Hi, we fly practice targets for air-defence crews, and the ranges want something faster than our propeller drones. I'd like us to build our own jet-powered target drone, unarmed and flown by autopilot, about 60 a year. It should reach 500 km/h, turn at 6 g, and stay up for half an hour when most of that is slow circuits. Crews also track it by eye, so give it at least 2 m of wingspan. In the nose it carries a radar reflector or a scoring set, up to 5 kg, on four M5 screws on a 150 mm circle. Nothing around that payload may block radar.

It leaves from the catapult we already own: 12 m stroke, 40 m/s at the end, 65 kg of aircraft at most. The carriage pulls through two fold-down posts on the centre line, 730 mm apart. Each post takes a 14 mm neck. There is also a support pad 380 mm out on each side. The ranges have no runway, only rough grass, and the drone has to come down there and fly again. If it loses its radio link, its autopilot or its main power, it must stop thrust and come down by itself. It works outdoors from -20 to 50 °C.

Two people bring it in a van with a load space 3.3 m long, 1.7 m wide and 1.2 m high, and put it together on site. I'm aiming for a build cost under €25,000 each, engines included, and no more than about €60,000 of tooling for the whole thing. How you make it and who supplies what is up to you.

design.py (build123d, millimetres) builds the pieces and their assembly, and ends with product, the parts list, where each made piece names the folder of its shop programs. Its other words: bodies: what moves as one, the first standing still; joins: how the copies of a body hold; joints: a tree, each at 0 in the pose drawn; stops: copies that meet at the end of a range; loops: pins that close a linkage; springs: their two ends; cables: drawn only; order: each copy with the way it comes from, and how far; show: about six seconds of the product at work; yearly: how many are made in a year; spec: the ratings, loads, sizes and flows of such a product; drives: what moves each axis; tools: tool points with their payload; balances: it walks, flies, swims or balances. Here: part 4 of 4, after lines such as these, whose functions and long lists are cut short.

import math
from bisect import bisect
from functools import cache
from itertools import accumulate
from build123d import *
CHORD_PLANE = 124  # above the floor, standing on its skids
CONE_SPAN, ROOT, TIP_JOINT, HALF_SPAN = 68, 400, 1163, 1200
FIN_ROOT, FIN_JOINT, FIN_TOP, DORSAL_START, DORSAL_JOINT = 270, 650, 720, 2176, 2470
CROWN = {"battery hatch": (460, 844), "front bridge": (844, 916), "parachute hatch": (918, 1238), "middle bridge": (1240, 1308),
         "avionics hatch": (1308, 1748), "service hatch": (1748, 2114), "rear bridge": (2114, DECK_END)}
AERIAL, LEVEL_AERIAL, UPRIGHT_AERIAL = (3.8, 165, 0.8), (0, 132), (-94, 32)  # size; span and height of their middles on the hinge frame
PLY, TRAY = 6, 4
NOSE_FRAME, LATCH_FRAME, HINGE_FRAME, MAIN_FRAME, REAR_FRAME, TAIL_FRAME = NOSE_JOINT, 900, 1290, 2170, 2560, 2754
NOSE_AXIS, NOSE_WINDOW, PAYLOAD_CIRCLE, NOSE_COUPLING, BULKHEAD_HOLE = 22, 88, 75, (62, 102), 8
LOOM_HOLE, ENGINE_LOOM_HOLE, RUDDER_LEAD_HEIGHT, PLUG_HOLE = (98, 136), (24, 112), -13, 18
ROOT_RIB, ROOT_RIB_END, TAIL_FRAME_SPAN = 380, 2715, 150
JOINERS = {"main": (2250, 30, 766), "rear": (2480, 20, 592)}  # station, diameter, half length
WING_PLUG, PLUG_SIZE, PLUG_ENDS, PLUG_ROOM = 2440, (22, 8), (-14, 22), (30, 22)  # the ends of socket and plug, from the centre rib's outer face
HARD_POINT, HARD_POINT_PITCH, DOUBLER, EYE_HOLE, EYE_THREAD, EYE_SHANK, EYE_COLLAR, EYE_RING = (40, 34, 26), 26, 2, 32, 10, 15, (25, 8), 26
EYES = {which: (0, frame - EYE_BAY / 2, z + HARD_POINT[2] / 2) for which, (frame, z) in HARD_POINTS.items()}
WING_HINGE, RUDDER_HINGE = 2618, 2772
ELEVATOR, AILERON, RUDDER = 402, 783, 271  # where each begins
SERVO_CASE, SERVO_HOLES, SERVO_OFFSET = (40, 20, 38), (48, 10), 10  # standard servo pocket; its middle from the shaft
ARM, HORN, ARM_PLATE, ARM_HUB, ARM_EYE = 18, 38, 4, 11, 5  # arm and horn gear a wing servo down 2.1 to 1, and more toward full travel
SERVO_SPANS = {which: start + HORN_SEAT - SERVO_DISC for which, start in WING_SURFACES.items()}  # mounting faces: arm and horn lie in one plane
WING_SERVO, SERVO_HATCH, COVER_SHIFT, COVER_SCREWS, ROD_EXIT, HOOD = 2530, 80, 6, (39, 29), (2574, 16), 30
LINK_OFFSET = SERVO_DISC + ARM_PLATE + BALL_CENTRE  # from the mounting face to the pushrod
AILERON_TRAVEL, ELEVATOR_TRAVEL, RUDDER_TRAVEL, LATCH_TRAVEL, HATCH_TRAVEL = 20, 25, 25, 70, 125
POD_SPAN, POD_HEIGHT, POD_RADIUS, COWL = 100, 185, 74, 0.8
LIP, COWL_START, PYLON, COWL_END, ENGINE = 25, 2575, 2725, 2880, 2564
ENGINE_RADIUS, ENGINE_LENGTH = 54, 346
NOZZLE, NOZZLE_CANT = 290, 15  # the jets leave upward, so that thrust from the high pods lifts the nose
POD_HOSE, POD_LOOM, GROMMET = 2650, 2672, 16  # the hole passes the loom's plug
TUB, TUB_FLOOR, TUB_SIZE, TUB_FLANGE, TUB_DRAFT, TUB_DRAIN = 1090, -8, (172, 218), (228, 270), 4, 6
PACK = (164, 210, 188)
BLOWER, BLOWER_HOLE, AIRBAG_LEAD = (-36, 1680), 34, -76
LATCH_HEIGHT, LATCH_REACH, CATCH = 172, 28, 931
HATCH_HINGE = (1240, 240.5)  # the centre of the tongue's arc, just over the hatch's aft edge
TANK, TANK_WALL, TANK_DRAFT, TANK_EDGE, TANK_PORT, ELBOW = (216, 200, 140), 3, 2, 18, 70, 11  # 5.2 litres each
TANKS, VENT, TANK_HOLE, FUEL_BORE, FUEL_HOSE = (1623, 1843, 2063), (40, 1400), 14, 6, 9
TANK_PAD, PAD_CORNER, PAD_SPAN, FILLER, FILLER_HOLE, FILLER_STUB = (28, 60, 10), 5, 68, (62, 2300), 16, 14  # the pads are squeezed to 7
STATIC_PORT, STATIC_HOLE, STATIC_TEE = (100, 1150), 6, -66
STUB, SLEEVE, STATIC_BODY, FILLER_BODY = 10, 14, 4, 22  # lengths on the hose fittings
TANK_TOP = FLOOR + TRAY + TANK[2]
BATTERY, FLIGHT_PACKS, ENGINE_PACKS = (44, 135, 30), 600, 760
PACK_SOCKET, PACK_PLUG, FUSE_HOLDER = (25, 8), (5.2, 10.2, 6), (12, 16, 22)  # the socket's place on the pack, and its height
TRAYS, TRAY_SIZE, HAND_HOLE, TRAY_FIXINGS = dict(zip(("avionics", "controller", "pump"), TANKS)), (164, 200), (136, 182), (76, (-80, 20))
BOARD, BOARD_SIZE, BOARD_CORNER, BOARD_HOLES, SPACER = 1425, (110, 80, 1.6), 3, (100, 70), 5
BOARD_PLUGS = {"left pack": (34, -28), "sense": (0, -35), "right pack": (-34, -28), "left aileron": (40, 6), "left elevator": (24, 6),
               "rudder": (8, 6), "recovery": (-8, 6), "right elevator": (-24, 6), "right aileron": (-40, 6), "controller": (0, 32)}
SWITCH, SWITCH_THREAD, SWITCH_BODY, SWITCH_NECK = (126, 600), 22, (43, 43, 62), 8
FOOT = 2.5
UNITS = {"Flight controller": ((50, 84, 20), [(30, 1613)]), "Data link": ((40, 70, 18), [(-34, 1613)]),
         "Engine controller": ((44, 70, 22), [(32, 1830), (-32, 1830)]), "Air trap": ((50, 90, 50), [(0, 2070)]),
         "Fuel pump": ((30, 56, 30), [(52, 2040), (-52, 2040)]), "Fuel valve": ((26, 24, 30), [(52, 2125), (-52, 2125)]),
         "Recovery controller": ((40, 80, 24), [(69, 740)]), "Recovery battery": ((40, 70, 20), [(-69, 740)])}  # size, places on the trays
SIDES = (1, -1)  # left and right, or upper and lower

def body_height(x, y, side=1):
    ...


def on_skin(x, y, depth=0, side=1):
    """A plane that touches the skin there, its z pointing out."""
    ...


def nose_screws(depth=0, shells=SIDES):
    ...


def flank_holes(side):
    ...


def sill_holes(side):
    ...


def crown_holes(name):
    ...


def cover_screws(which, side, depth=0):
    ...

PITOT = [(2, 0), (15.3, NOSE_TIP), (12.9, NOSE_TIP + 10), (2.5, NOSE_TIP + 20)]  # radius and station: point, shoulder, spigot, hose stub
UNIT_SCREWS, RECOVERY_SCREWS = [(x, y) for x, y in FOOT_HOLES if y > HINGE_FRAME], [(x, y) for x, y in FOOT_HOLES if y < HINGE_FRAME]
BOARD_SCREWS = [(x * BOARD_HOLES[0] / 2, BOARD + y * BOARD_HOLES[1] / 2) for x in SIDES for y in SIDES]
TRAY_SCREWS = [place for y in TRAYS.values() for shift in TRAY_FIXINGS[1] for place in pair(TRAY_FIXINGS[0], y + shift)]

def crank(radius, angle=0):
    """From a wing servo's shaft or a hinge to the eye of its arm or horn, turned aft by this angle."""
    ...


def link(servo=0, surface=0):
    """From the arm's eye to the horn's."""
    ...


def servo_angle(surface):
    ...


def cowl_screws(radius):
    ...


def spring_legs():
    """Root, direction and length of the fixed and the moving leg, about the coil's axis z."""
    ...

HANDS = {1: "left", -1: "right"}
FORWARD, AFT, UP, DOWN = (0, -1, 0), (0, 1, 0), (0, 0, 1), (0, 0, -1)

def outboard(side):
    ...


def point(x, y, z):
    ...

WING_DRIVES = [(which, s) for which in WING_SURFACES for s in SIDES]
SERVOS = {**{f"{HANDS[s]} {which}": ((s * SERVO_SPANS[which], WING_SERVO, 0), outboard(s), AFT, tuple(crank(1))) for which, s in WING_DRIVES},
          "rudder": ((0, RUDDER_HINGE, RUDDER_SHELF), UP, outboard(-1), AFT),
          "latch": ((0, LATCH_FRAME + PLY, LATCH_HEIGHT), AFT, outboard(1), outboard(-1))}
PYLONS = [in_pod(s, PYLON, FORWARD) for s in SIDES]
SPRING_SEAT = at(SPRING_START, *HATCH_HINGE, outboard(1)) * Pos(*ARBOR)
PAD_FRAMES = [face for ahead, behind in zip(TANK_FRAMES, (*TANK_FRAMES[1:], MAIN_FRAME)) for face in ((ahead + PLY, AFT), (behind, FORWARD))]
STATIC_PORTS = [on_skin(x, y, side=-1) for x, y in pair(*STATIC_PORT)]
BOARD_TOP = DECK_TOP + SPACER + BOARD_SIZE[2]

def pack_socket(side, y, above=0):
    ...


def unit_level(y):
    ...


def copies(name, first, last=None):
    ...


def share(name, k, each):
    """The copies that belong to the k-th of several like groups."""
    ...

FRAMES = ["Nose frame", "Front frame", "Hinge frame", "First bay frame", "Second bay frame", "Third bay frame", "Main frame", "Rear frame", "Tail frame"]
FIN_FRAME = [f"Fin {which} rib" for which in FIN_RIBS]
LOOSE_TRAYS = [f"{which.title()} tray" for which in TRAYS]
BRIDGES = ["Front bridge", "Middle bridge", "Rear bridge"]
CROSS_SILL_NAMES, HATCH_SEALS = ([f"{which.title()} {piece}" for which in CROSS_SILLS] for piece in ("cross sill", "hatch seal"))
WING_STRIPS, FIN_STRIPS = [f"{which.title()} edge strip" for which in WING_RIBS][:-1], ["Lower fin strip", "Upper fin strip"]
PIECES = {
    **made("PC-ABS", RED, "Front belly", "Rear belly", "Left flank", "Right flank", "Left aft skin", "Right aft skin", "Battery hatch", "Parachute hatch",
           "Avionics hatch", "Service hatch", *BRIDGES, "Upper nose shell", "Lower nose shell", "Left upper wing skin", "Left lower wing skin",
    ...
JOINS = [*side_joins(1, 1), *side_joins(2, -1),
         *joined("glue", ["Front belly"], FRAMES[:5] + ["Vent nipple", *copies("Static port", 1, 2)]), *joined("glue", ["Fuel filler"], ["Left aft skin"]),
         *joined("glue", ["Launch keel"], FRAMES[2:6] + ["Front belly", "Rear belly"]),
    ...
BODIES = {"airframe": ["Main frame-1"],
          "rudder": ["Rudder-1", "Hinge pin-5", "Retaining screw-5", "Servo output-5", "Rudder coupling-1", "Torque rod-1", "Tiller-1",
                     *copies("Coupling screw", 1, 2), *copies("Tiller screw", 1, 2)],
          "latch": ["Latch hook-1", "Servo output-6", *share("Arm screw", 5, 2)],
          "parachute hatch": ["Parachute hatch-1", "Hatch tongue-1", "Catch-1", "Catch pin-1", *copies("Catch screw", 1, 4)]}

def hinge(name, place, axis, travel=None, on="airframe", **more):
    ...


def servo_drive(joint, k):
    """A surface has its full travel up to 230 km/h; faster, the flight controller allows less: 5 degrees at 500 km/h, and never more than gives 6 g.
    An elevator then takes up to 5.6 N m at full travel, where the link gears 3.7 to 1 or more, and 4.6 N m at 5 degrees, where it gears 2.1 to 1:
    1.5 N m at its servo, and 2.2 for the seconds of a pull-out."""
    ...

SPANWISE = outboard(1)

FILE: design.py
JOINTS = [hinge("rudder", (0, RUDDER_HINGE, RUDDER), UP, [-RUDDER_TRAVEL, RUDDER_TRAVEL]),
          hinge("latch", SERVOS["latch"][0], AFT, [0, LATCH_TRAVEL]),
          # The hatch has no upper stop: by the end of this range its tongue has run out, and it flies off and draws the drogue
          hinge("parachute hatch", (0, *HATCH_HINGE), outboard(-1), [0, HATCH_TRAVEL], after={"latch": LATCH_TRAVEL}, comes_out=True,
                holds_by=["Latch hook-1", "Catch pin-1"])]
DRIVES, LOOPS = [servo_drive("rudder", 5), servo_drive("latch", 6)], []
for k, (which, side) in enumerate(WING_DRIVES, 1):
    name, wing, x = f"{HANDS[side]} {which}", SIDES.index(side) + 1, side * (SERVO_SPANS[which] + LINK_OFFSET)
    travel = AILERON_TRAVEL if which == "aileron" else ELEVATOR_TRAVEL
    on_arm, on_horn = ([f"{part}-{end}" for part in ("Rod end ball", "Link screw", "Link nut")] for end in (2 * k - 1, 2 * k))
    BODIES |= {name: [f"{which.title()}-{wing}", f"{which.title()} horn-{wing}", f"Hinge pin-{k}", f"Retaining screw-{k}", *on_horn],
               f"{name} servo": [f"Servo output-{k}", f"Servo arm-{k}", *share("Arm screw", k, 2), *on_arm],
               f"{name} pushrod": [f"Pushrod-{k}", *share("Rod end", k, 2), *share("Pushrod lock nut", k, 2)]}
    JOINTS += [hinge(f"{name} servo", (x, WING_SERVO, 0), SPANWISE, [servo_angle(-travel), servo_angle(travel)]),
               hinge(f"{name} pushrod", Vector(x, WING_SERVO, 0) + crank(ARM), SPANWISE, on=f"{name} servo"),
               hinge(name, (x, WING_HINGE, 0), SPANWISE, [-travel, travel])]
    LOOPS += [{"between": [f"{name} pushrod", name], "type": "ball", "at": point(*Vector(x, WING_HINGE, 0) + crank(HORN)), "axis": SPANWISE}]
    DRIVES += [servo_drive(f"{name} servo", k)]
for k, (side, name) in enumerate(HANDS.items(), 1):
    BODIES |= {f"{name} engine": [f"Turbojet spool-{k}"]}
    JOINTS += [hinge(f"{name} engine", (side * POD_SPAN, PYLON, POD_HEIGHT), AFT)]
    # An engine's output is 240 N of thrust; this torque is an estimate of what its turbine gives its own compressor
    DRIVES += [{"joint": f"{name} engine", "by": [f"Turbojet-{k}", f"Turbojet spool-{k}"], "rated": 3, "peak": 4, "speed": 132000 * 6}]


def cable(diameter, finish, *corners):
    """A cable or hose along these corners, each rounded to a little over three diameters."""
    corners = [Vector(c) for c in corners]
    ways = [(b - a).normalized() for a, b in zip(corners, corners[1:])]
    through = [(corners[0], ways[0])]
    for corner, before, after in zip(corners[1:], ways, ways[1:]):
        lead = 3.2 * diameter * max(math.tan(math.radians(before.get_angle(after) / 2)), 0.4)
        through += [(corner - before * lead, before), (corner + after * lead, after)]
    through.append((corners[-1], ways[-1]))
    return {"d": diameter, "finish": finish, "through": [["airframe", point(*p), list(way)] for p, way in through]}


def plug(name, height):
    """From a plug on the power board straight up."""
    x, y = BOARD_PLUGS[name]
    return [(x, BOARD + y, BOARD_TOP + 0.5), (x, BOARD + y, height)]


def port(name, side, end, shift=0, lead=22):
    """From a unit's socket or hose stub straight forward (end -1) or aft (end 1)."""
    (_, length, high), places = UNITS[name]
    x, y = places[0 if side > 0 else -1]
    y += end * (length / 2 + (STUB if name in ("Air trap", "Fuel pump", "Fuel valve") else 6))
    return [(x + side * shift, y + end * reach, unit_level(y) + FOOT + high / 2) for reach in (0, lead)]


def pole(k, end, lead):
    """From a terminal of the arming switch straight forward (end -1) or aft (end 1); pole 0 is nearest the skin."""
    return [on_skin(*SWITCH).from_local_coords((0, end * (SWITCH_BODY[1] / 2 + reach), -SWITCH_NECK - 9 - 11 * k)) for reach in (0, lead)]


def pack_port(side, y, height):
    return [pack_socket(side, y, FUSE_HOLDER[2]), (*pack_socket(side, y)[:2], height)]


POWER, SIGNAL, HOSE = "red rubber", "black rubber", "yellow plastic"
PAST_MAIN_FRAME, SERVO_LEAD = MAIN_FRAME + 30, 21  # the lead leaves a servo this far under its lugs
BIGHT = [(0, 0), (14, 0), (34, 22), (80, -20)]


def side_cables(s):
    name, (loom_x, loom_z) = HANDS[s], ENGINE_LOOM_HOLE
    aileron, elevator = (s * (x - SERVO_LEAD) for x in SERVO_SPANS.values())
    socket, wing = (s * (ROOT_RIB + PLY + end) for end in PLUG_ENDS)
    servo_end, over_joiner = WING_SERVO - SERVO_OFFSET, [(elevator, JOINERS["rear"][0] + shift, 15) for shift in (-11, 11)]
    flight, engine = (0, 2) if s > 0 else (1, 3)  # poles
    flight_across, engine_across = ([], []) if s > 0 else ([(-98, 680, 105)], [(66, 815, 95)])
    return [
        cable(5, POWER, *pack_port(s, FLIGHT_PACKS, 120), (s * BATTERY[0] / 2, 548 + 4 * s, 120), *pole(flight, -1, 30)[::-1]),
        cable(5, POWER, *pole(flight, 1, 30), *flight_across, (s * 98, 740, 130), (s * 98, 1320, 130), (s * 66, 1355, 165), *plug(f"{name} pack", 165)[::-1]),
        cable(5, POWER, *pack_port(s, ENGINE_PACKS, 132), (s * BATTERY[0] / 2, 530 + 4 * s, 132), *pole(engine, -1, 50)[::-1]),
        cable(5, POWER, *pole(engine, 1, 16), *port("Recovery controller", 1, -1, 4 + 4 * s, 16)[::-1]),
        cable(5, POWER, *port("Recovery controller", 1, 1, 5.5 + 2.5 * s, 16), *engine_across, (s * 103, 828, 139), (s * 103, 1330, 139), (s * 88, 1400, 139),
              (s * 88, 1745, 139), *port("Engine controller", s, -1, 6)[::-1]),
        cable(3, SIGNAL, *plug(f"{name} aileron", 158), (s * 80, 1480, 158), (s * 80, 2060, 158), (s * 80, 2110, 150), (s * 80, PAST_MAIN_FRAME, 150),
              (s * 80, 2380, 0), (s * 80, WING_PLUG - 4, 0), (socket, WING_PLUG - 4, 0)),
        cable(3, SIGNAL, *plug(f"{name} elevator", 165), (s * 72, 1480, 165), (s * 72, 2060, 165), (s * 72, 2110, 158), (s * 72, PAST_MAIN_FRAME, 158),
              (s * 72, 2390, 0), (s * 72, WING_PLUG + 4, 0), (socket, WING_PLUG + 4, 0)),
        # Behind the root plug both leads have a bight, which lets it be drawn out of the wing.
        cable(3, SIGNAL, *[(wing + s * x, WING_PLUG - 4, z) for x, z in BIGHT], (wing + s * 125, WING_PLUG, 0), (aileron, WING_PLUG, 0), (aileron, servo_end, 0)),
        cable(3, SIGNAL, *[(wing + s * x, WING_PLUG + 4, z) for x, z in BIGHT[:3]], (elevator, WING_PLUG + 4, -15), *over_joiner,
              (elevator, servo_end - 12, 0), (elevator, servo_end, 0)),
        cable(4, "clear", *[STATIC_PORTS[s < 0].offset(-STATIC_BODY - STUB - lead).origin for lead in (0, 14)],
              *[(s * x, HINGE_FRAME - SLEEVE / 2, STATIC_TEE) for x in (60, 5 + STUB)]),
        cable(3, SIGNAL, *port("Flight controller", s, 1, 5, 35), *port("Engine controller", s, -1, -8, 45)[::-1]),
        cable(4.5, SIGNAL, *port("Engine controller", s, 1, 9), (s * 80, 1925, 140), (s * 80, PAST_MAIN_FRAME, 140), (s * loom_x, 2400, loom_z - 4),
              (s * loom_x, 2590, loom_z - 4), (s * 3, 2630, loom_z - 4), (s * 3, POD_LOOM, loom_z - 4), (s * 3, POD_LOOM, POD_HEIGHT),
              (s * (POD_SPAN - ENGINE_RADIUS - 8), POD_LOOM, POD_HEIGHT)),
        cable(2.5, POWER, *port("Engine controller", s, 1, -8), (s * 60, 1960, 140), (s * 60, 2012, 140)),
        cable(2.5, POWER, *port("Engine controller", s, 1), (s * 73, 1935, 136), (s * 73, 2082, 136), (s * 60, 2098, 139), (s * 60, 2113, 139)),
        cable(4, HOSE, *port("Air trap", s, -1, 8, 35), *port("Fuel pump", s, -1)[::-1]),
        cable(4, HOSE, port("Fuel pump", s, 1)[0], port("Fuel valve", s, -1)[0]),
        cable(4, HOSE, *port("Fuel valve", s, 1, lead=53), (s * loom_x, 2400, loom_z + 4), (s * loom_x, 2585, loom_z + 4), (s * 3, 2615, loom_z + 4),
              (s * 3, POD_HOSE, loom_z + 4), (s * 3, POD_HOSE, POD_HEIGHT), (s * (POD_SPAN - ENGINE_RADIUS - 9), POD_HOSE, POD_HEIGHT))]


def barb(y, end):
    return (0, y + end * (TANK_PORT + 16), TANK_TOP + ELBOW)


def bridle_leg(eye, x, end, *taped):
    """Flat webbing from the pack, out through the gap at one end of the hatch, and under tear-off tape to its eye."""
    gap = CROWN["parachute hatch"][end > 0] + 0.7 * end
    outside = [on_skin(*place, -2).origin for place in taped]
    return cable(2, "#a82410 fabric", (x * 0.7, TUB + end * PACK[1] / 2, 150), (x, gap, 160), (x, gap, body_height(x, gap) + 11), *outside,
                 Vector(EYES[eye]) + Vector(0, 0, EYE_RING - 8))


def nose_port(end):
    """From the pitot coupling straight forward (end -1) or aft (end 1)."""
    y = NOSE_FRAME + (PLY + STUB if end > 0 else -SLEEVE - STUB)
    return [(NOSE_COUPLING[0], y + end * reach, NOSE_COUPLING[1]) for reach in (0, 22 if end > 0 else 32)]


LATCH_LEAD = LATCH_FRAME + PLY - SERVO_LEAD
CABLES = [
    *side_cables(1), *side_cables(-1),
    cable(4, POWER, *port("Recovery battery", 1, -1, lead=16), (-69, 640, 110), (-69, 512, 110), *pole(4, -1, 70)[::-1]),
    cable(4, POWER, *pole(4, 1, 14), *port("Recovery controller", 1, -1, -7, 16)[::-1]),
    cable(2.5, SIGNAL, *plug("sense", 180), (15, 1500, 180), *port("Flight controller", 1, -1, -5)[::-1]),
    cable(5, SIGNAL, *plug("controller", 154), (18, 1515, 154), *port("Flight controller", 1, -1, -12)[::-1]),
    cable(3, SIGNAL, *port("Flight controller", 1, 1, -12, 15), *port("Data link", 1, 1)[::-1]),
    cable(3, SIGNAL, *plug("rudder", 172), (60, 1480, 172), (60, 2060, 172), (60, 2110, 166), (60, PAST_MAIN_FRAME, 166), (25, 2420, -22),
          (0, 2510, -22), (0, 2540, RUDDER_LEAD_HEIGHT), (0, RUDDER_HINGE - SERVO_CASE[1] / 2, RUDDER_LEAD_HEIGHT)),
    cable(3, SIGNAL, *plug("recovery", 186), (60, 1375, 186), (94, 1325, 142), (94, 842, 142), *port("Recovery controller", 1, 1, -2, 34)[::-1]),
    cable(3, SIGNAL, *port("Recovery controller", 1, 1, -9, 70), (-55, LATCH_LEAD, 70), (-55, LATCH_LEAD, LATCH_HEIGHT), (-SERVO_OFFSET, LATCH_LEAD, LATCH_HEIGHT)),
    cable(3, POWER, *port("Recovery controller", 1, 1, -5.5, 80), (BLOWER[0], 880, -30), (BLOWER[0], 1310, -30), (BLOWER[0], 1470, AIRBAG_LEAD),
          (BLOWER[0], BLOWER[1] - BLOWER_HOLE / 2 + 1, AIRBAG_LEAD)),
    cable(2.5, SIGNAL, *port("Data link", 1, -1, 5), (-64, 1490, 135), (-64, 1370, 135), (LEVEL_AERIAL[0], 1340, LEVEL_AERIAL[1]),
          (LEVEL_AERIAL[0], HINGE_FRAME + PLY + 0.8, LEVEL_AERIAL[1])),
    cable(2.5, SIGNAL, *port("Data link", 1, -1, -5), (-76, 1490, 135), (-102, 1430, 135), (UPRIGHT_AERIAL[0], 1400, UPRIGHT_AERIAL[1]),
          (UPRIGHT_AERIAL[0], HINGE_FRAME + PLY + 0.8, UPRIGHT_AERIAL[1])),
    # In the nose, the pitot hose runs along the shell, with slack enough to draw the nose off its spigot and reach the coupling.
    cable(6, "clear", (0, PITOT[-1][1], 0), (0, 80, 0), (0, 200, 60), (0, 310, 98), (100, 365, 25), *nose_port(-1)[::-1]),
    cable(6, "clear", *nose_port(1), (30, 496, -30), (30, 1310, -30), (95, 1420, 60), (95, 1440, 148), (66, 1490, 148),
          *port("Flight controller", 1, -1, 11)[::-1]),
    cable(4, "clear", (0, HINGE_FRAME + PLY + STUB, STATIC_TEE), (0, 1335, STATIC_TEE), (100, 1440, 60), (97, 1462, 150), (55, 1495, 156),
          *port("Flight controller", 1, -1, 3)[::-1]),
    cable(6, HOSE, *port("Air trap", 1, 1, FILLER_STUB, 75), (14, 2255, 125), *[on_skin(*FILLER, FILLER_BODY + STUB + lead).origin for lead in (35, 0)]),
    cable(FUEL_HOSE, HOSE, barb(TANKS[0], -1), (0, VENT[1] + 60, TANK_TOP + ELBOW), *[on_skin(*VENT, depth, -1).origin for depth in (190, 14)]),
    *[cable(FUEL_HOSE, HOSE, barb(a, 1), barb(b, -1)) for a, b in zip(TANKS, TANKS[1:])],
    cable(FUEL_HOSE, HOSE, barb(TANKS[2], 1), (0, 2215, TANK_TOP + ELBOW), *port("Air trap", 1, 1, lead=90)[::-1]),
    bridle_leg("front", -45, -1, (-32, 903)),
    bridle_leg("rear", 80, 1, (93, 1265), *[(106, y) for y in (1300, 1600, 1900, 2020, 2112)], (96, 2130), (80, 2140), (55, 2148), (26, 2151))]


def put(names, way=None, travel=60, **more):
    names = [names] if isinstance(names, str) else names
    return {"put": [name if name[-1].isdigit() or name[0] == "@" else f"{name}-1" for name in names], **({"from": way, "travel": travel} if way else {}), **more}


def group(name, *steps):
    return {"group": name, "steps": steps}


def square_to(names, planes):
    """Screws go in from outside."""
    return [put(name, tuple(plane.z_dir * (-1 if "nut" in name else 1)), 20) for name, plane in zip(names, planes)]


def servo_steps(k):
    shaft = list(SERVOS.values())[k - 1][1]
    return [put([f"Servo case-{k}", f"Servo output-{k}"], shaft), put(share("Servo screw", k, 4), shaft, 30)]


def drive_steps(k):
    """A wing servo gets its arm and pushrod on the bench, goes into the wing on its cover, and is then bolted to the horn."""
    which, side = WING_DRIVES[k - 1]
    out, inward, front, back = outboard(side), outboard(-side), 2 * k - 1, 2 * k
    cover = f"{HANDS[side].title()} {'servo' if which == 'aileron' else which} cover"
    ends = [put(names, tuple(link().normalized() * way)) for end, way in ((front, -1), (back, 1))
            for names in (f"Pushrod lock nut-{end}", [f"Rod end-{end}", f"Rod end ball-{end}"])]
    return [group(f"link {k}", put(f"Pushrod-{k}"), *ends, put(f"Servo arm-{k}", inward), put(f"Link screw-{front}", out), put(f"Link nut-{front}", inward)),
            group(f"servo {k}", put([f"Servo case-{k}", f"Servo output-{k}"]), put(f"@link {k}", out, 20), put(share("Arm screw", k, 2), out, 20)),
            group(f"drive {k}", put(cover), put(f"@servo {k}", UP), put(share("Servo screw", k, 4), out, 30)),
            put(f"@drive {k}", DOWN), *square_to(share("Cover screw", k, 4), cover_screws(which, side)),
            put(f"Link screw-{back}", out, 30), put(f"Link nut-{back}", inward, 20)]


def wing_steps(k, side):
    name, out, inward = HANDS[side].title(), outboard(side), outboard(-side)
    nuts = [step for n in (k, k + 2) for step in square_to(share("Cover nut", n, 4), cover_screws(*WING_DRIVES[n - 1]))]
    return [
        group(f"lower skin {k}", put(f"{name} lower wing skin"), *nuts),
        group(f"wing {k}", put(f"Main spar-{k}"), put([f"Inner rib-{k}", f"Middle rib-{k}", f"Outer rib-{k}"], (0, 0, -side), 80),
              put(f"Root rib-{k}", inward), put(f"Tip rib-{k}", out), put(f"Rear spar-{k}", AFT),
              put([f"Main joiner block-{k}", f"Rear joiner block-{k}"], inward), put([f"Joiner nut-{k}", f"Joiner nut-{k + 2}"], UP),
              put(share("Hinge lug", k, 3) + share("Hinge lug", k + 2, 3), AFT), put(share("Hinge block", k, 3) + share("Hinge block", k + 2, 3), FORWARD),
              put([f"{strip}-{k}" for strip in WING_STRIPS], FORWARD),
              put(f"@lower skin {k}", DOWN), put(f"{name} upper wing skin", UP),
              put(f"Elevator-{k}", AFT), put(f"Elevator horn-{k}", DOWN), put(f"Hinge pin-{k + 2}", out, 780),
              put(f"Retaining screw-{k + 2}", path=[[side * 20, 0, 0], [0, 60, 0]]),
              put(f"Aileron-{k}", AFT), put(f"Aileron horn-{k}", DOWN), put(f"Hinge pin-{k}", out, 400), put(f"Retaining screw-{k}", out),
              *drive_steps(k), *drive_steps(k + 2), put(f"Wing tip-{k}", out), put(share("Tip screw", k, 2), out)),
        put(f"Root plug-{k}", out), put(f"@wing {k}", out, 400),
        put([f"Joiner washer-{k}", f"Joiner washer-{k + 2}"], DOWN), put([f"Main joiner screw-{k}", f"Rear joiner screw-{k}"], DOWN)]


def sill_steps(k, side):
    name = HANDS[side].title()
    nuts = square_to(share("Rivet nut", k, 6), [plane for plane, _ in sill_holes(side)])
    switch = [put(part, tuple(plane.z_dir * way), 20) for plane, _ in flank_holes(side) for part, way in (("Arming switch", -1), ("Switch bezel", 1))]
    return [group(f"side {k}", put(f"{name} sill"), *nuts, put(f"{name} flank", UP, 150), *switch), put(f"@side {k}", UP, 260), put(f"{name} aft skin", UP, 450)]


def pod_steps(k, side):
    out = outboard(side)
    screws = [put(screw, tuple((PYLONS[k - 1] * seat.location).z_axis.direction), 15) for screw, seat in zip(share("Cowl screw, thread lock", k, 4), cowl_screws(POD_RADIUS))]
    round_the_fuselage = [[0, -24, 0], [side * 8, 0, 4], [0, -60, 0], [side * 6, -18, 5], [side * 26, 0, 20], [0, -62, 0], [side * 160, 0, 0]]
    return [put(f"Pylon-{k}", out, 100), put(share("Pylon screw", k, 2), out, 100), put([f"Turbojet-{k}", f"Turbojet spool-{k}", f"Turbojet nozzle-{k}"], out, 100),
            put(share("Engine band", k, 2), out, 80), put(share("Band screw, thread lock", k, 4), out, 30),
            group(f"intake {k}", put(f"Front cowl-{k}"), put(f"Intake lip-{k}", FORWARD)), put(f"@intake {k}", path=round_the_fuselage),
            put(f"Rear cowl-{k}", AFT, 220), *screws]


def tray_steps(tray, middle):
    def on_it(name, places):
        return [f"{name}-{k}" for k, (_, y) in enumerate(places, 1) if abs(y - middle) < TRAY_SIZE[1] / 2]

    units = [copy for name, (_, places) in UNITS.items() for copy in on_it(name, places)]
    return group(tray, put(tray), put(units, UP), *[put(on_it(f"Unit {part}", UNIT_SCREWS), way) for part, way in (("screw", UP), ("washer", DOWN), ("nut", DOWN))])


DECK_NUTS = len(TRAY_SCREWS + BOARD_SCREWS)
ORDER = [
    put("Hinge frame"), put("Static tee", FORWARD), put(copies("Aerial", 1, 2), AFT), put("Front frame", FORWARD), put(copies("Lower longeron", 1, 2), AFT, 900),
    *[put(frame, AFT, 1100) for frame in FRAMES[3:6]],
    put("Launch keel", DOWN),
    *servo_steps(6),
    put("Hinge bracket", FORWARD), put(copies("Bracket screw", 1, 2), FORWARD), put(copies("Bracket washer", 1, 2), AFT), put(copies("Bracket nut", 1, 2), AFT),
    put("Bay floor", AFT, 700), put("Main frame", AFT, 420), *[put(share("Tank pad", k, 2), way) for k, (_, way) in enumerate(PAD_FRAMES, 1)],
    put(copies("Fuel tank", 1, 3), UP, 320), put(copies("Inlet elbow", 1, 3) + copies("Pick-up elbow", 1, 3), UP, 160),
    put(copies("Tank strap", 1, 3), in_place="tied"), put(["Front eye doubler-1", "Rear eye doubler-1"], FORWARD),
    put(copies("Hard point", 1, 2), FORWARD), put(["Front eye doubler-2", "Rear eye doubler-2"], FORWARD),
    put(["Front eye frame", "Rear eye frame"], UP, 150), put(copies("Hard point washer", 1, 4), AFT), put(copies("Hard point screw", 1, 4), AFT, 70),
    put(copies("Hard point washer", 5, 8), FORWARD), put(copies("Hard point nut", 1, 4), FORWARD), put(copies("Upper longeron", 1, 2), AFT, 1300),
    put("Latch hook", AFT), put(share("Arm screw", 5, 2), AFT),
    group("deck", put("Equipment tray"), put(copies("Tray nut", 1, DECK_NUTS), DOWN)), put("@deck", path=[[0, 7, 0], [0, 0, 4], [0, 900, 0]]),
    *[tray_steps(tray, middle) for tray, middle in zip(LOOSE_TRAYS, TRAYS.values())], put("@Avionics tray", UP, 130),
    put("@Pump tray", path=[[0, 0, 6], [0, TANKS[1] - TANKS[2], 0], [0, 0, 130]]), put("@Controller tray", UP, 130),
    put(copies("Board spacer", 1, 4), UP), put("Power board", UP, 130),
    put(copies("Tray washer", 1, len(TRAY_SCREWS)), UP), put(copies("Tray screw", 1, DECK_NUTS), UP),
    put(copies("Keel web", 1, 2) + copies("Spine web", 1, 2), AFT), put("Rear frame", AFT), put("Tail beam", AFT),
    put("Beam plate", FORWARD), put(copies("Beam screw, thread lock", 1, 2), FORWARD),
    group("tail frame", put("Tail frame"), put("Tail doubler", FORWARD), put(copies("Doubler washer", 1, 4), AFT), put(copies("Doubler screw", 1, 4), AFT),
          put(copies("Doubler nut", 1, 4), FORWARD)), put("@tail frame", AFT),
    group("rudder drive", put("Servo tray"), *servo_steps(5), put("Rudder coupling", UP), put(copies("Coupling screw", 1, 2), UP), put("Torque rod", UP),
          put("Tiller", UP)), put("@rudder drive", AFT, 220),
    group("spigot", put("Nose spigot"), *square_to(copies("Nose nut", 1, 6), nose_screws())),
    group("nose frame", put("Nose frame"), put(copies("Tee nut", 1, 4), AFT), put("Pitot coupling", FORWARD), put("@spigot", FORWARD)),
    group("battery tray", put("Battery tray"), put(copies("Battery stop", 1, 4), UP), put(copies("Recovery nut", 1, 4), DOWN)),
    put("@nose frame", FORWARD), put("@battery tray", path=[[0, 0, 2], [0, -20, 0], [0, 0, 220]]),
    put(["Recovery controller", "Recovery battery"], UP, 220), put(copies("Recovery screw", 1, 4), UP),
    put("Parachute tub", UP, 130), put("Hatch spring", FORWARD, 110), put("Spring arbor", SPANWISE),
    group("nose", put("Nose ring"), put("Lower nose shell", DOWN, 130), put(["Left nose strip", "Right nose strip"], UP), put("Upper nose shell", UP, 170),
          put("Pitot tip", FORWARD)),
    put("@nose", FORWARD), *square_to(copies("Nose screw", 1, 6), nose_screws()),
    *[step for k, s in enumerate(SIDES, 1) for step in (put(f"Centre rib-{k}", outboard(s)), put(f"Root socket-{k}", outboard(s)))],
    put(["Main joiner", "Rear joiner"], SPANWISE, 1200),
    put(["Left belly splice", "Right belly splice"], DOWN), put(["Left back splice", "Right back splice", *CROSS_SILL_NAMES], UP),
    *[put(f"{name.title()} seam strip", outboard(s)) for s, name in HANDS.items()],
    # Cables and hoses are laid now, with their plugs on, before the skins close the fuselage.
    put("Front belly", DOWN, 150), put("Rear belly", DOWN, 150), put(["Left skid", "Right skid", *copies("Launch lug", 1, 2)], DOWN),
    *square_to(["Vent nipple", *copies("Static port", 1, 2)], [on_skin(*VENT, side=-1), *STATIC_PORTS]),
    put("Airbag", DOWN), put(copies("Airbag screw", 1, 2), DOWN),
    put(copies("Lug screw", 1, 2), DOWN), *sill_steps(1, 1), *sill_steps(2, -1), put(HATCH_SEALS, UP), put(BRIDGES, UP),
    put(copies("Eye seal", 1, 2), UP), put(copies("Eye bolt", 1, 2), UP), put("Fuel filler", tuple(on_skin(*FILLER).z_dir)),
    put("Dorsal fairing", UP, 120), put("Fin root fairing", UP, 320), put(["Left trailing fairing", "Right trailing fairing"], AFT, 100),
    *[put(share("Grommet", k, 2), outboard(s), 20) for k, s in enumerate(SIDES, 1)], put("Tail cone", AFT, 150), put(copies("Cone screw", 1, 4), AFT, 160),
    group("fin", put("Fin spar"), put(FIN_FRAME, FORWARD), put("Fin collar", UP), put(copies("Rudder lug", 1, 3), AFT), put(FIN_STRIPS, FORWARD),
          put("Left fin skin", SPANWISE), put("Right fin skin", outboard(-1)),
          put("Rudder", AFT), put("Hinge pin-5", DOWN, 400), put("Retaining screw-5", DOWN), put("Fin tip", UP)),
    put("@fin", UP, 160), put(copies("Fin screw", 1, 2) + copies("Tiller screw", 1, 2), SPANWISE), *pod_steps(1, 1), *pod_steps(2, -1),
    *wing_steps(1, 1), *wing_steps(2, -1),
    *[put([f"Flight battery-{k}", f"Engine battery-{k}"], UP, 220) for k in (1, 2)], put(copies("Battery strap", 1, 2), in_place="tied"),
    put(copies("Pack fuse", 1, 4), UP, 160),
    group("hatch", put("Parachute hatch"), put(["Catch", "Hatch tongue"], DOWN), put("Catch pin", FORWARD),
          *square_to(copies("Catch screw", 1, 4), [plane for plane, _ in crown_holes("parachute hatch")])),
    # The hatch swings in against its spring while the hook stands open; then the latch servo shuts it.
    put("Parachute", UP, 260),
    put("@hatch", UP, turn={"at": point(0, *HATCH_HINGE), "axis": outboard(-1), "angle": HATCH_TRAVEL}),
    put(["Battery hatch", "Avionics hatch", "Service hatch"], UP),
    *square_to(copies("Hatch screw", 1, 12), [plane for plane, _ in sill_holes(1) + sill_holes(-1)])]


def flight(turns, seconds, roll=0, pitch=0, yaw=0):
    """The ailerons work as elevons too: they follow the elevators with half of their travel."""
    mix = pitch * AILERON_TRAVEL / ELEVATOR_TRAVEL / 2
    move = {"rudder": yaw}
    for side, name in HANDS.items():
        move |= {f"{name} engine": 360 * turns, f"{name} aileron servo": servo_angle(mix + side * roll), f"{name} elevator servo": servo_angle(pitch)}
    return {"seconds": seconds, "move": move}


product = {
    "name": "Jet-powered target drone (fixed-wing aircraft)",
    "yearly": 60,
    # It flies. Its neutral point is at station 2,045, and its centre of mass must lie between 1,780 and 1,975.
    # Fully loaded, 56.5 kg at 1,790, and at full thrust it needs 100 N m nose-up at 40 m/s; the elevators give 120 N m, and the ailerons 45 more with half of their travel left for roll.
    "balances": True,
    "pieces": PIECES,
    "bodies": BODIES,
    "joins": JOINS,
    "joints": JOINTS,
    "loops": LOOPS,
    "drives": DRIVES,
    "stops": [{"joint": "parachute hatch", "at": 0, "between": ["Parachute hatch-1", "Left sill-1"]}],
    "springs": [{"copy": "Hatch spring-1", **{end: [body, list((SPRING_SEAT * Pos(start + way * length)).position)]
                                              for end, body, (start, way, length) in zip(("from", "to"), ("airframe", "parachute hatch"), spring_legs())}}],
    "tools": [{"on": "Nose frame-1", "at": point(0, NOSE_FRAME, NOSE_AXIS - PAYLOAD_CIRCLE), "payload_kg": 5}],  # radar reflector or scoring set
    # Each flight and engine pack has a fuse at its plug, and every pack a pole of its own on the arming switch. Cable ties, hose clips and the drogue's lanyard aren't drawn
    # Servo rail: two 7.4 V packs with 20 A fuses, joined by ideal diodes; about 6 A in flight, 16 A in a hard manoeuvre, 8 A for a stalled servo.
    #   Each of the five surface servos has its own driver and encoder, and its own 10 A fuse and three-core lead on the power board;
    #   the leads of the four wing servos pass the root plugs.
    # Logic rail: 5 V, 0.6 A, through a 2 A fuse, a diode with a reservoir and a converter that holds down to 5.5 V, to the flight controller and data link.
    #   The same loom brings five command pulses and a heartbeat back; a second lead gives the flight controller both packs' voltages.
    #   The pitot and static hoses end at the flight controller, the coax of the level and of the upright aerial at the data link.
    # Engine rails: an 11.1 V pack with a 20 A fuse for each engine controller, through a relay of the recovery controller; 15 A at the start, 2 A running.
    #   The controller drives its pump and valve by two leads, and starter, igniter, speed sensor and thermocouple by one loom;
    #   its throttle lead comes from the flight controller.
    # Recovery rail: its own 7.4 V pack, backed by a fused branch of the servo rail, for the recovery controller, the latch servo and the airbag's blower.
    # Stop: on a stop command, lost link or flat packs, or if the flight controller fails, the heartbeat ends. The recovery controller then opens
    #   both engine rails, so that the pumps stop and the valves fall shut, opens the latch, and fills the airbag. The key cuts every rail.
    "cables": CABLES,
    "order": ORDER,
    "show": [flight(2, 0.9, pitch=ELEVATOR_TRAVEL), flight(5, 1, roll=AILERON_TRAVEL, yaw=RUDDER_TRAVEL),
             flight(9, 1.2, roll=-12, pitch=-20, yaw=-RUDDER_TRAVEL), flight(11, 0.8),
             {"move": {"latch": LATCH_TRAVEL}, "seconds": 0.5}, {"move": {"parachute hatch": 80}, "seconds": 1.4}],
    "spec": {"size": [2 * HALF_SPAN, ENGINE + ENGINE_LENGTH, CHORD_PLANE + FIN_TOP], "grams": 34000, "volts": 7.4, "watts": 90, "run_hours": 0.5,
             "use": "aircraft, outdoor", "celsius": [-20, 50],
             "flows": [*[{"of": "air", "bar": 0, "bore": 10, "in": point(s * POD_SPAN, COWL_START - 15, POD_HEIGHT + 25),
                          "out": point(s * POD_SPAN, ENGINE + 319, POD_HEIGHT + 29)} for s in SIDES],
                       *[{"of": "kerosene", "bar": 0.1, "bore": 5, "in": point(*barb(y + 2, -1)), "out": point(*barb(y - 2, 1))} for y in TANKS]],
             "loads": [*[{"on": f"Turbojet-{k}", "newtons": 240, "way": tuple(Vector(FORWARD).rotate(Axis.X, NOZZLE_CANT))} for k in (1, 2)],
                       {"on": "Launch lug-2", "newtons": 3800, "way": FORWARD},  # 56.5 kg to 40 m/s on a 12 m rail
                       # The drogue pulls 3,000 N at 500 km/h and slows it to 60 m/s, where the reefed canopy pulls 3,900 N, both on the rear eye;
                       # the front leg of the bridle comes taut as the canopy opens fully, at 20 m/s.
                       {"on": "Eye bolt-1", "newtons": 2000, "way": (0, 0.8, 0.6)},
                       *[{"on": "Eye bolt-2", "newtons": 3900, "way": way} for way in (UP, (0, 0.87, 0.5))],
                       {"on": "Airbag-1", "newtons": 3900, "way": UP},  # 44 kg at 6 m/s, stopped in 0.35 m
                       {"on": "Fin middle rib-1", "newtons": 480, "way": SPANWISE},  # 5 degrees of sideslip at 500 km/h
                       {"on": "Parachute hatch-1", "newtons": 190, "way": UP},  # suction at 500 km/h
                       *[{"on": f"Middle rib-{k}", "newtons": 850, "way": UP} for k in (1, 2)]]},  # each wing panel's lift at 6 g
}
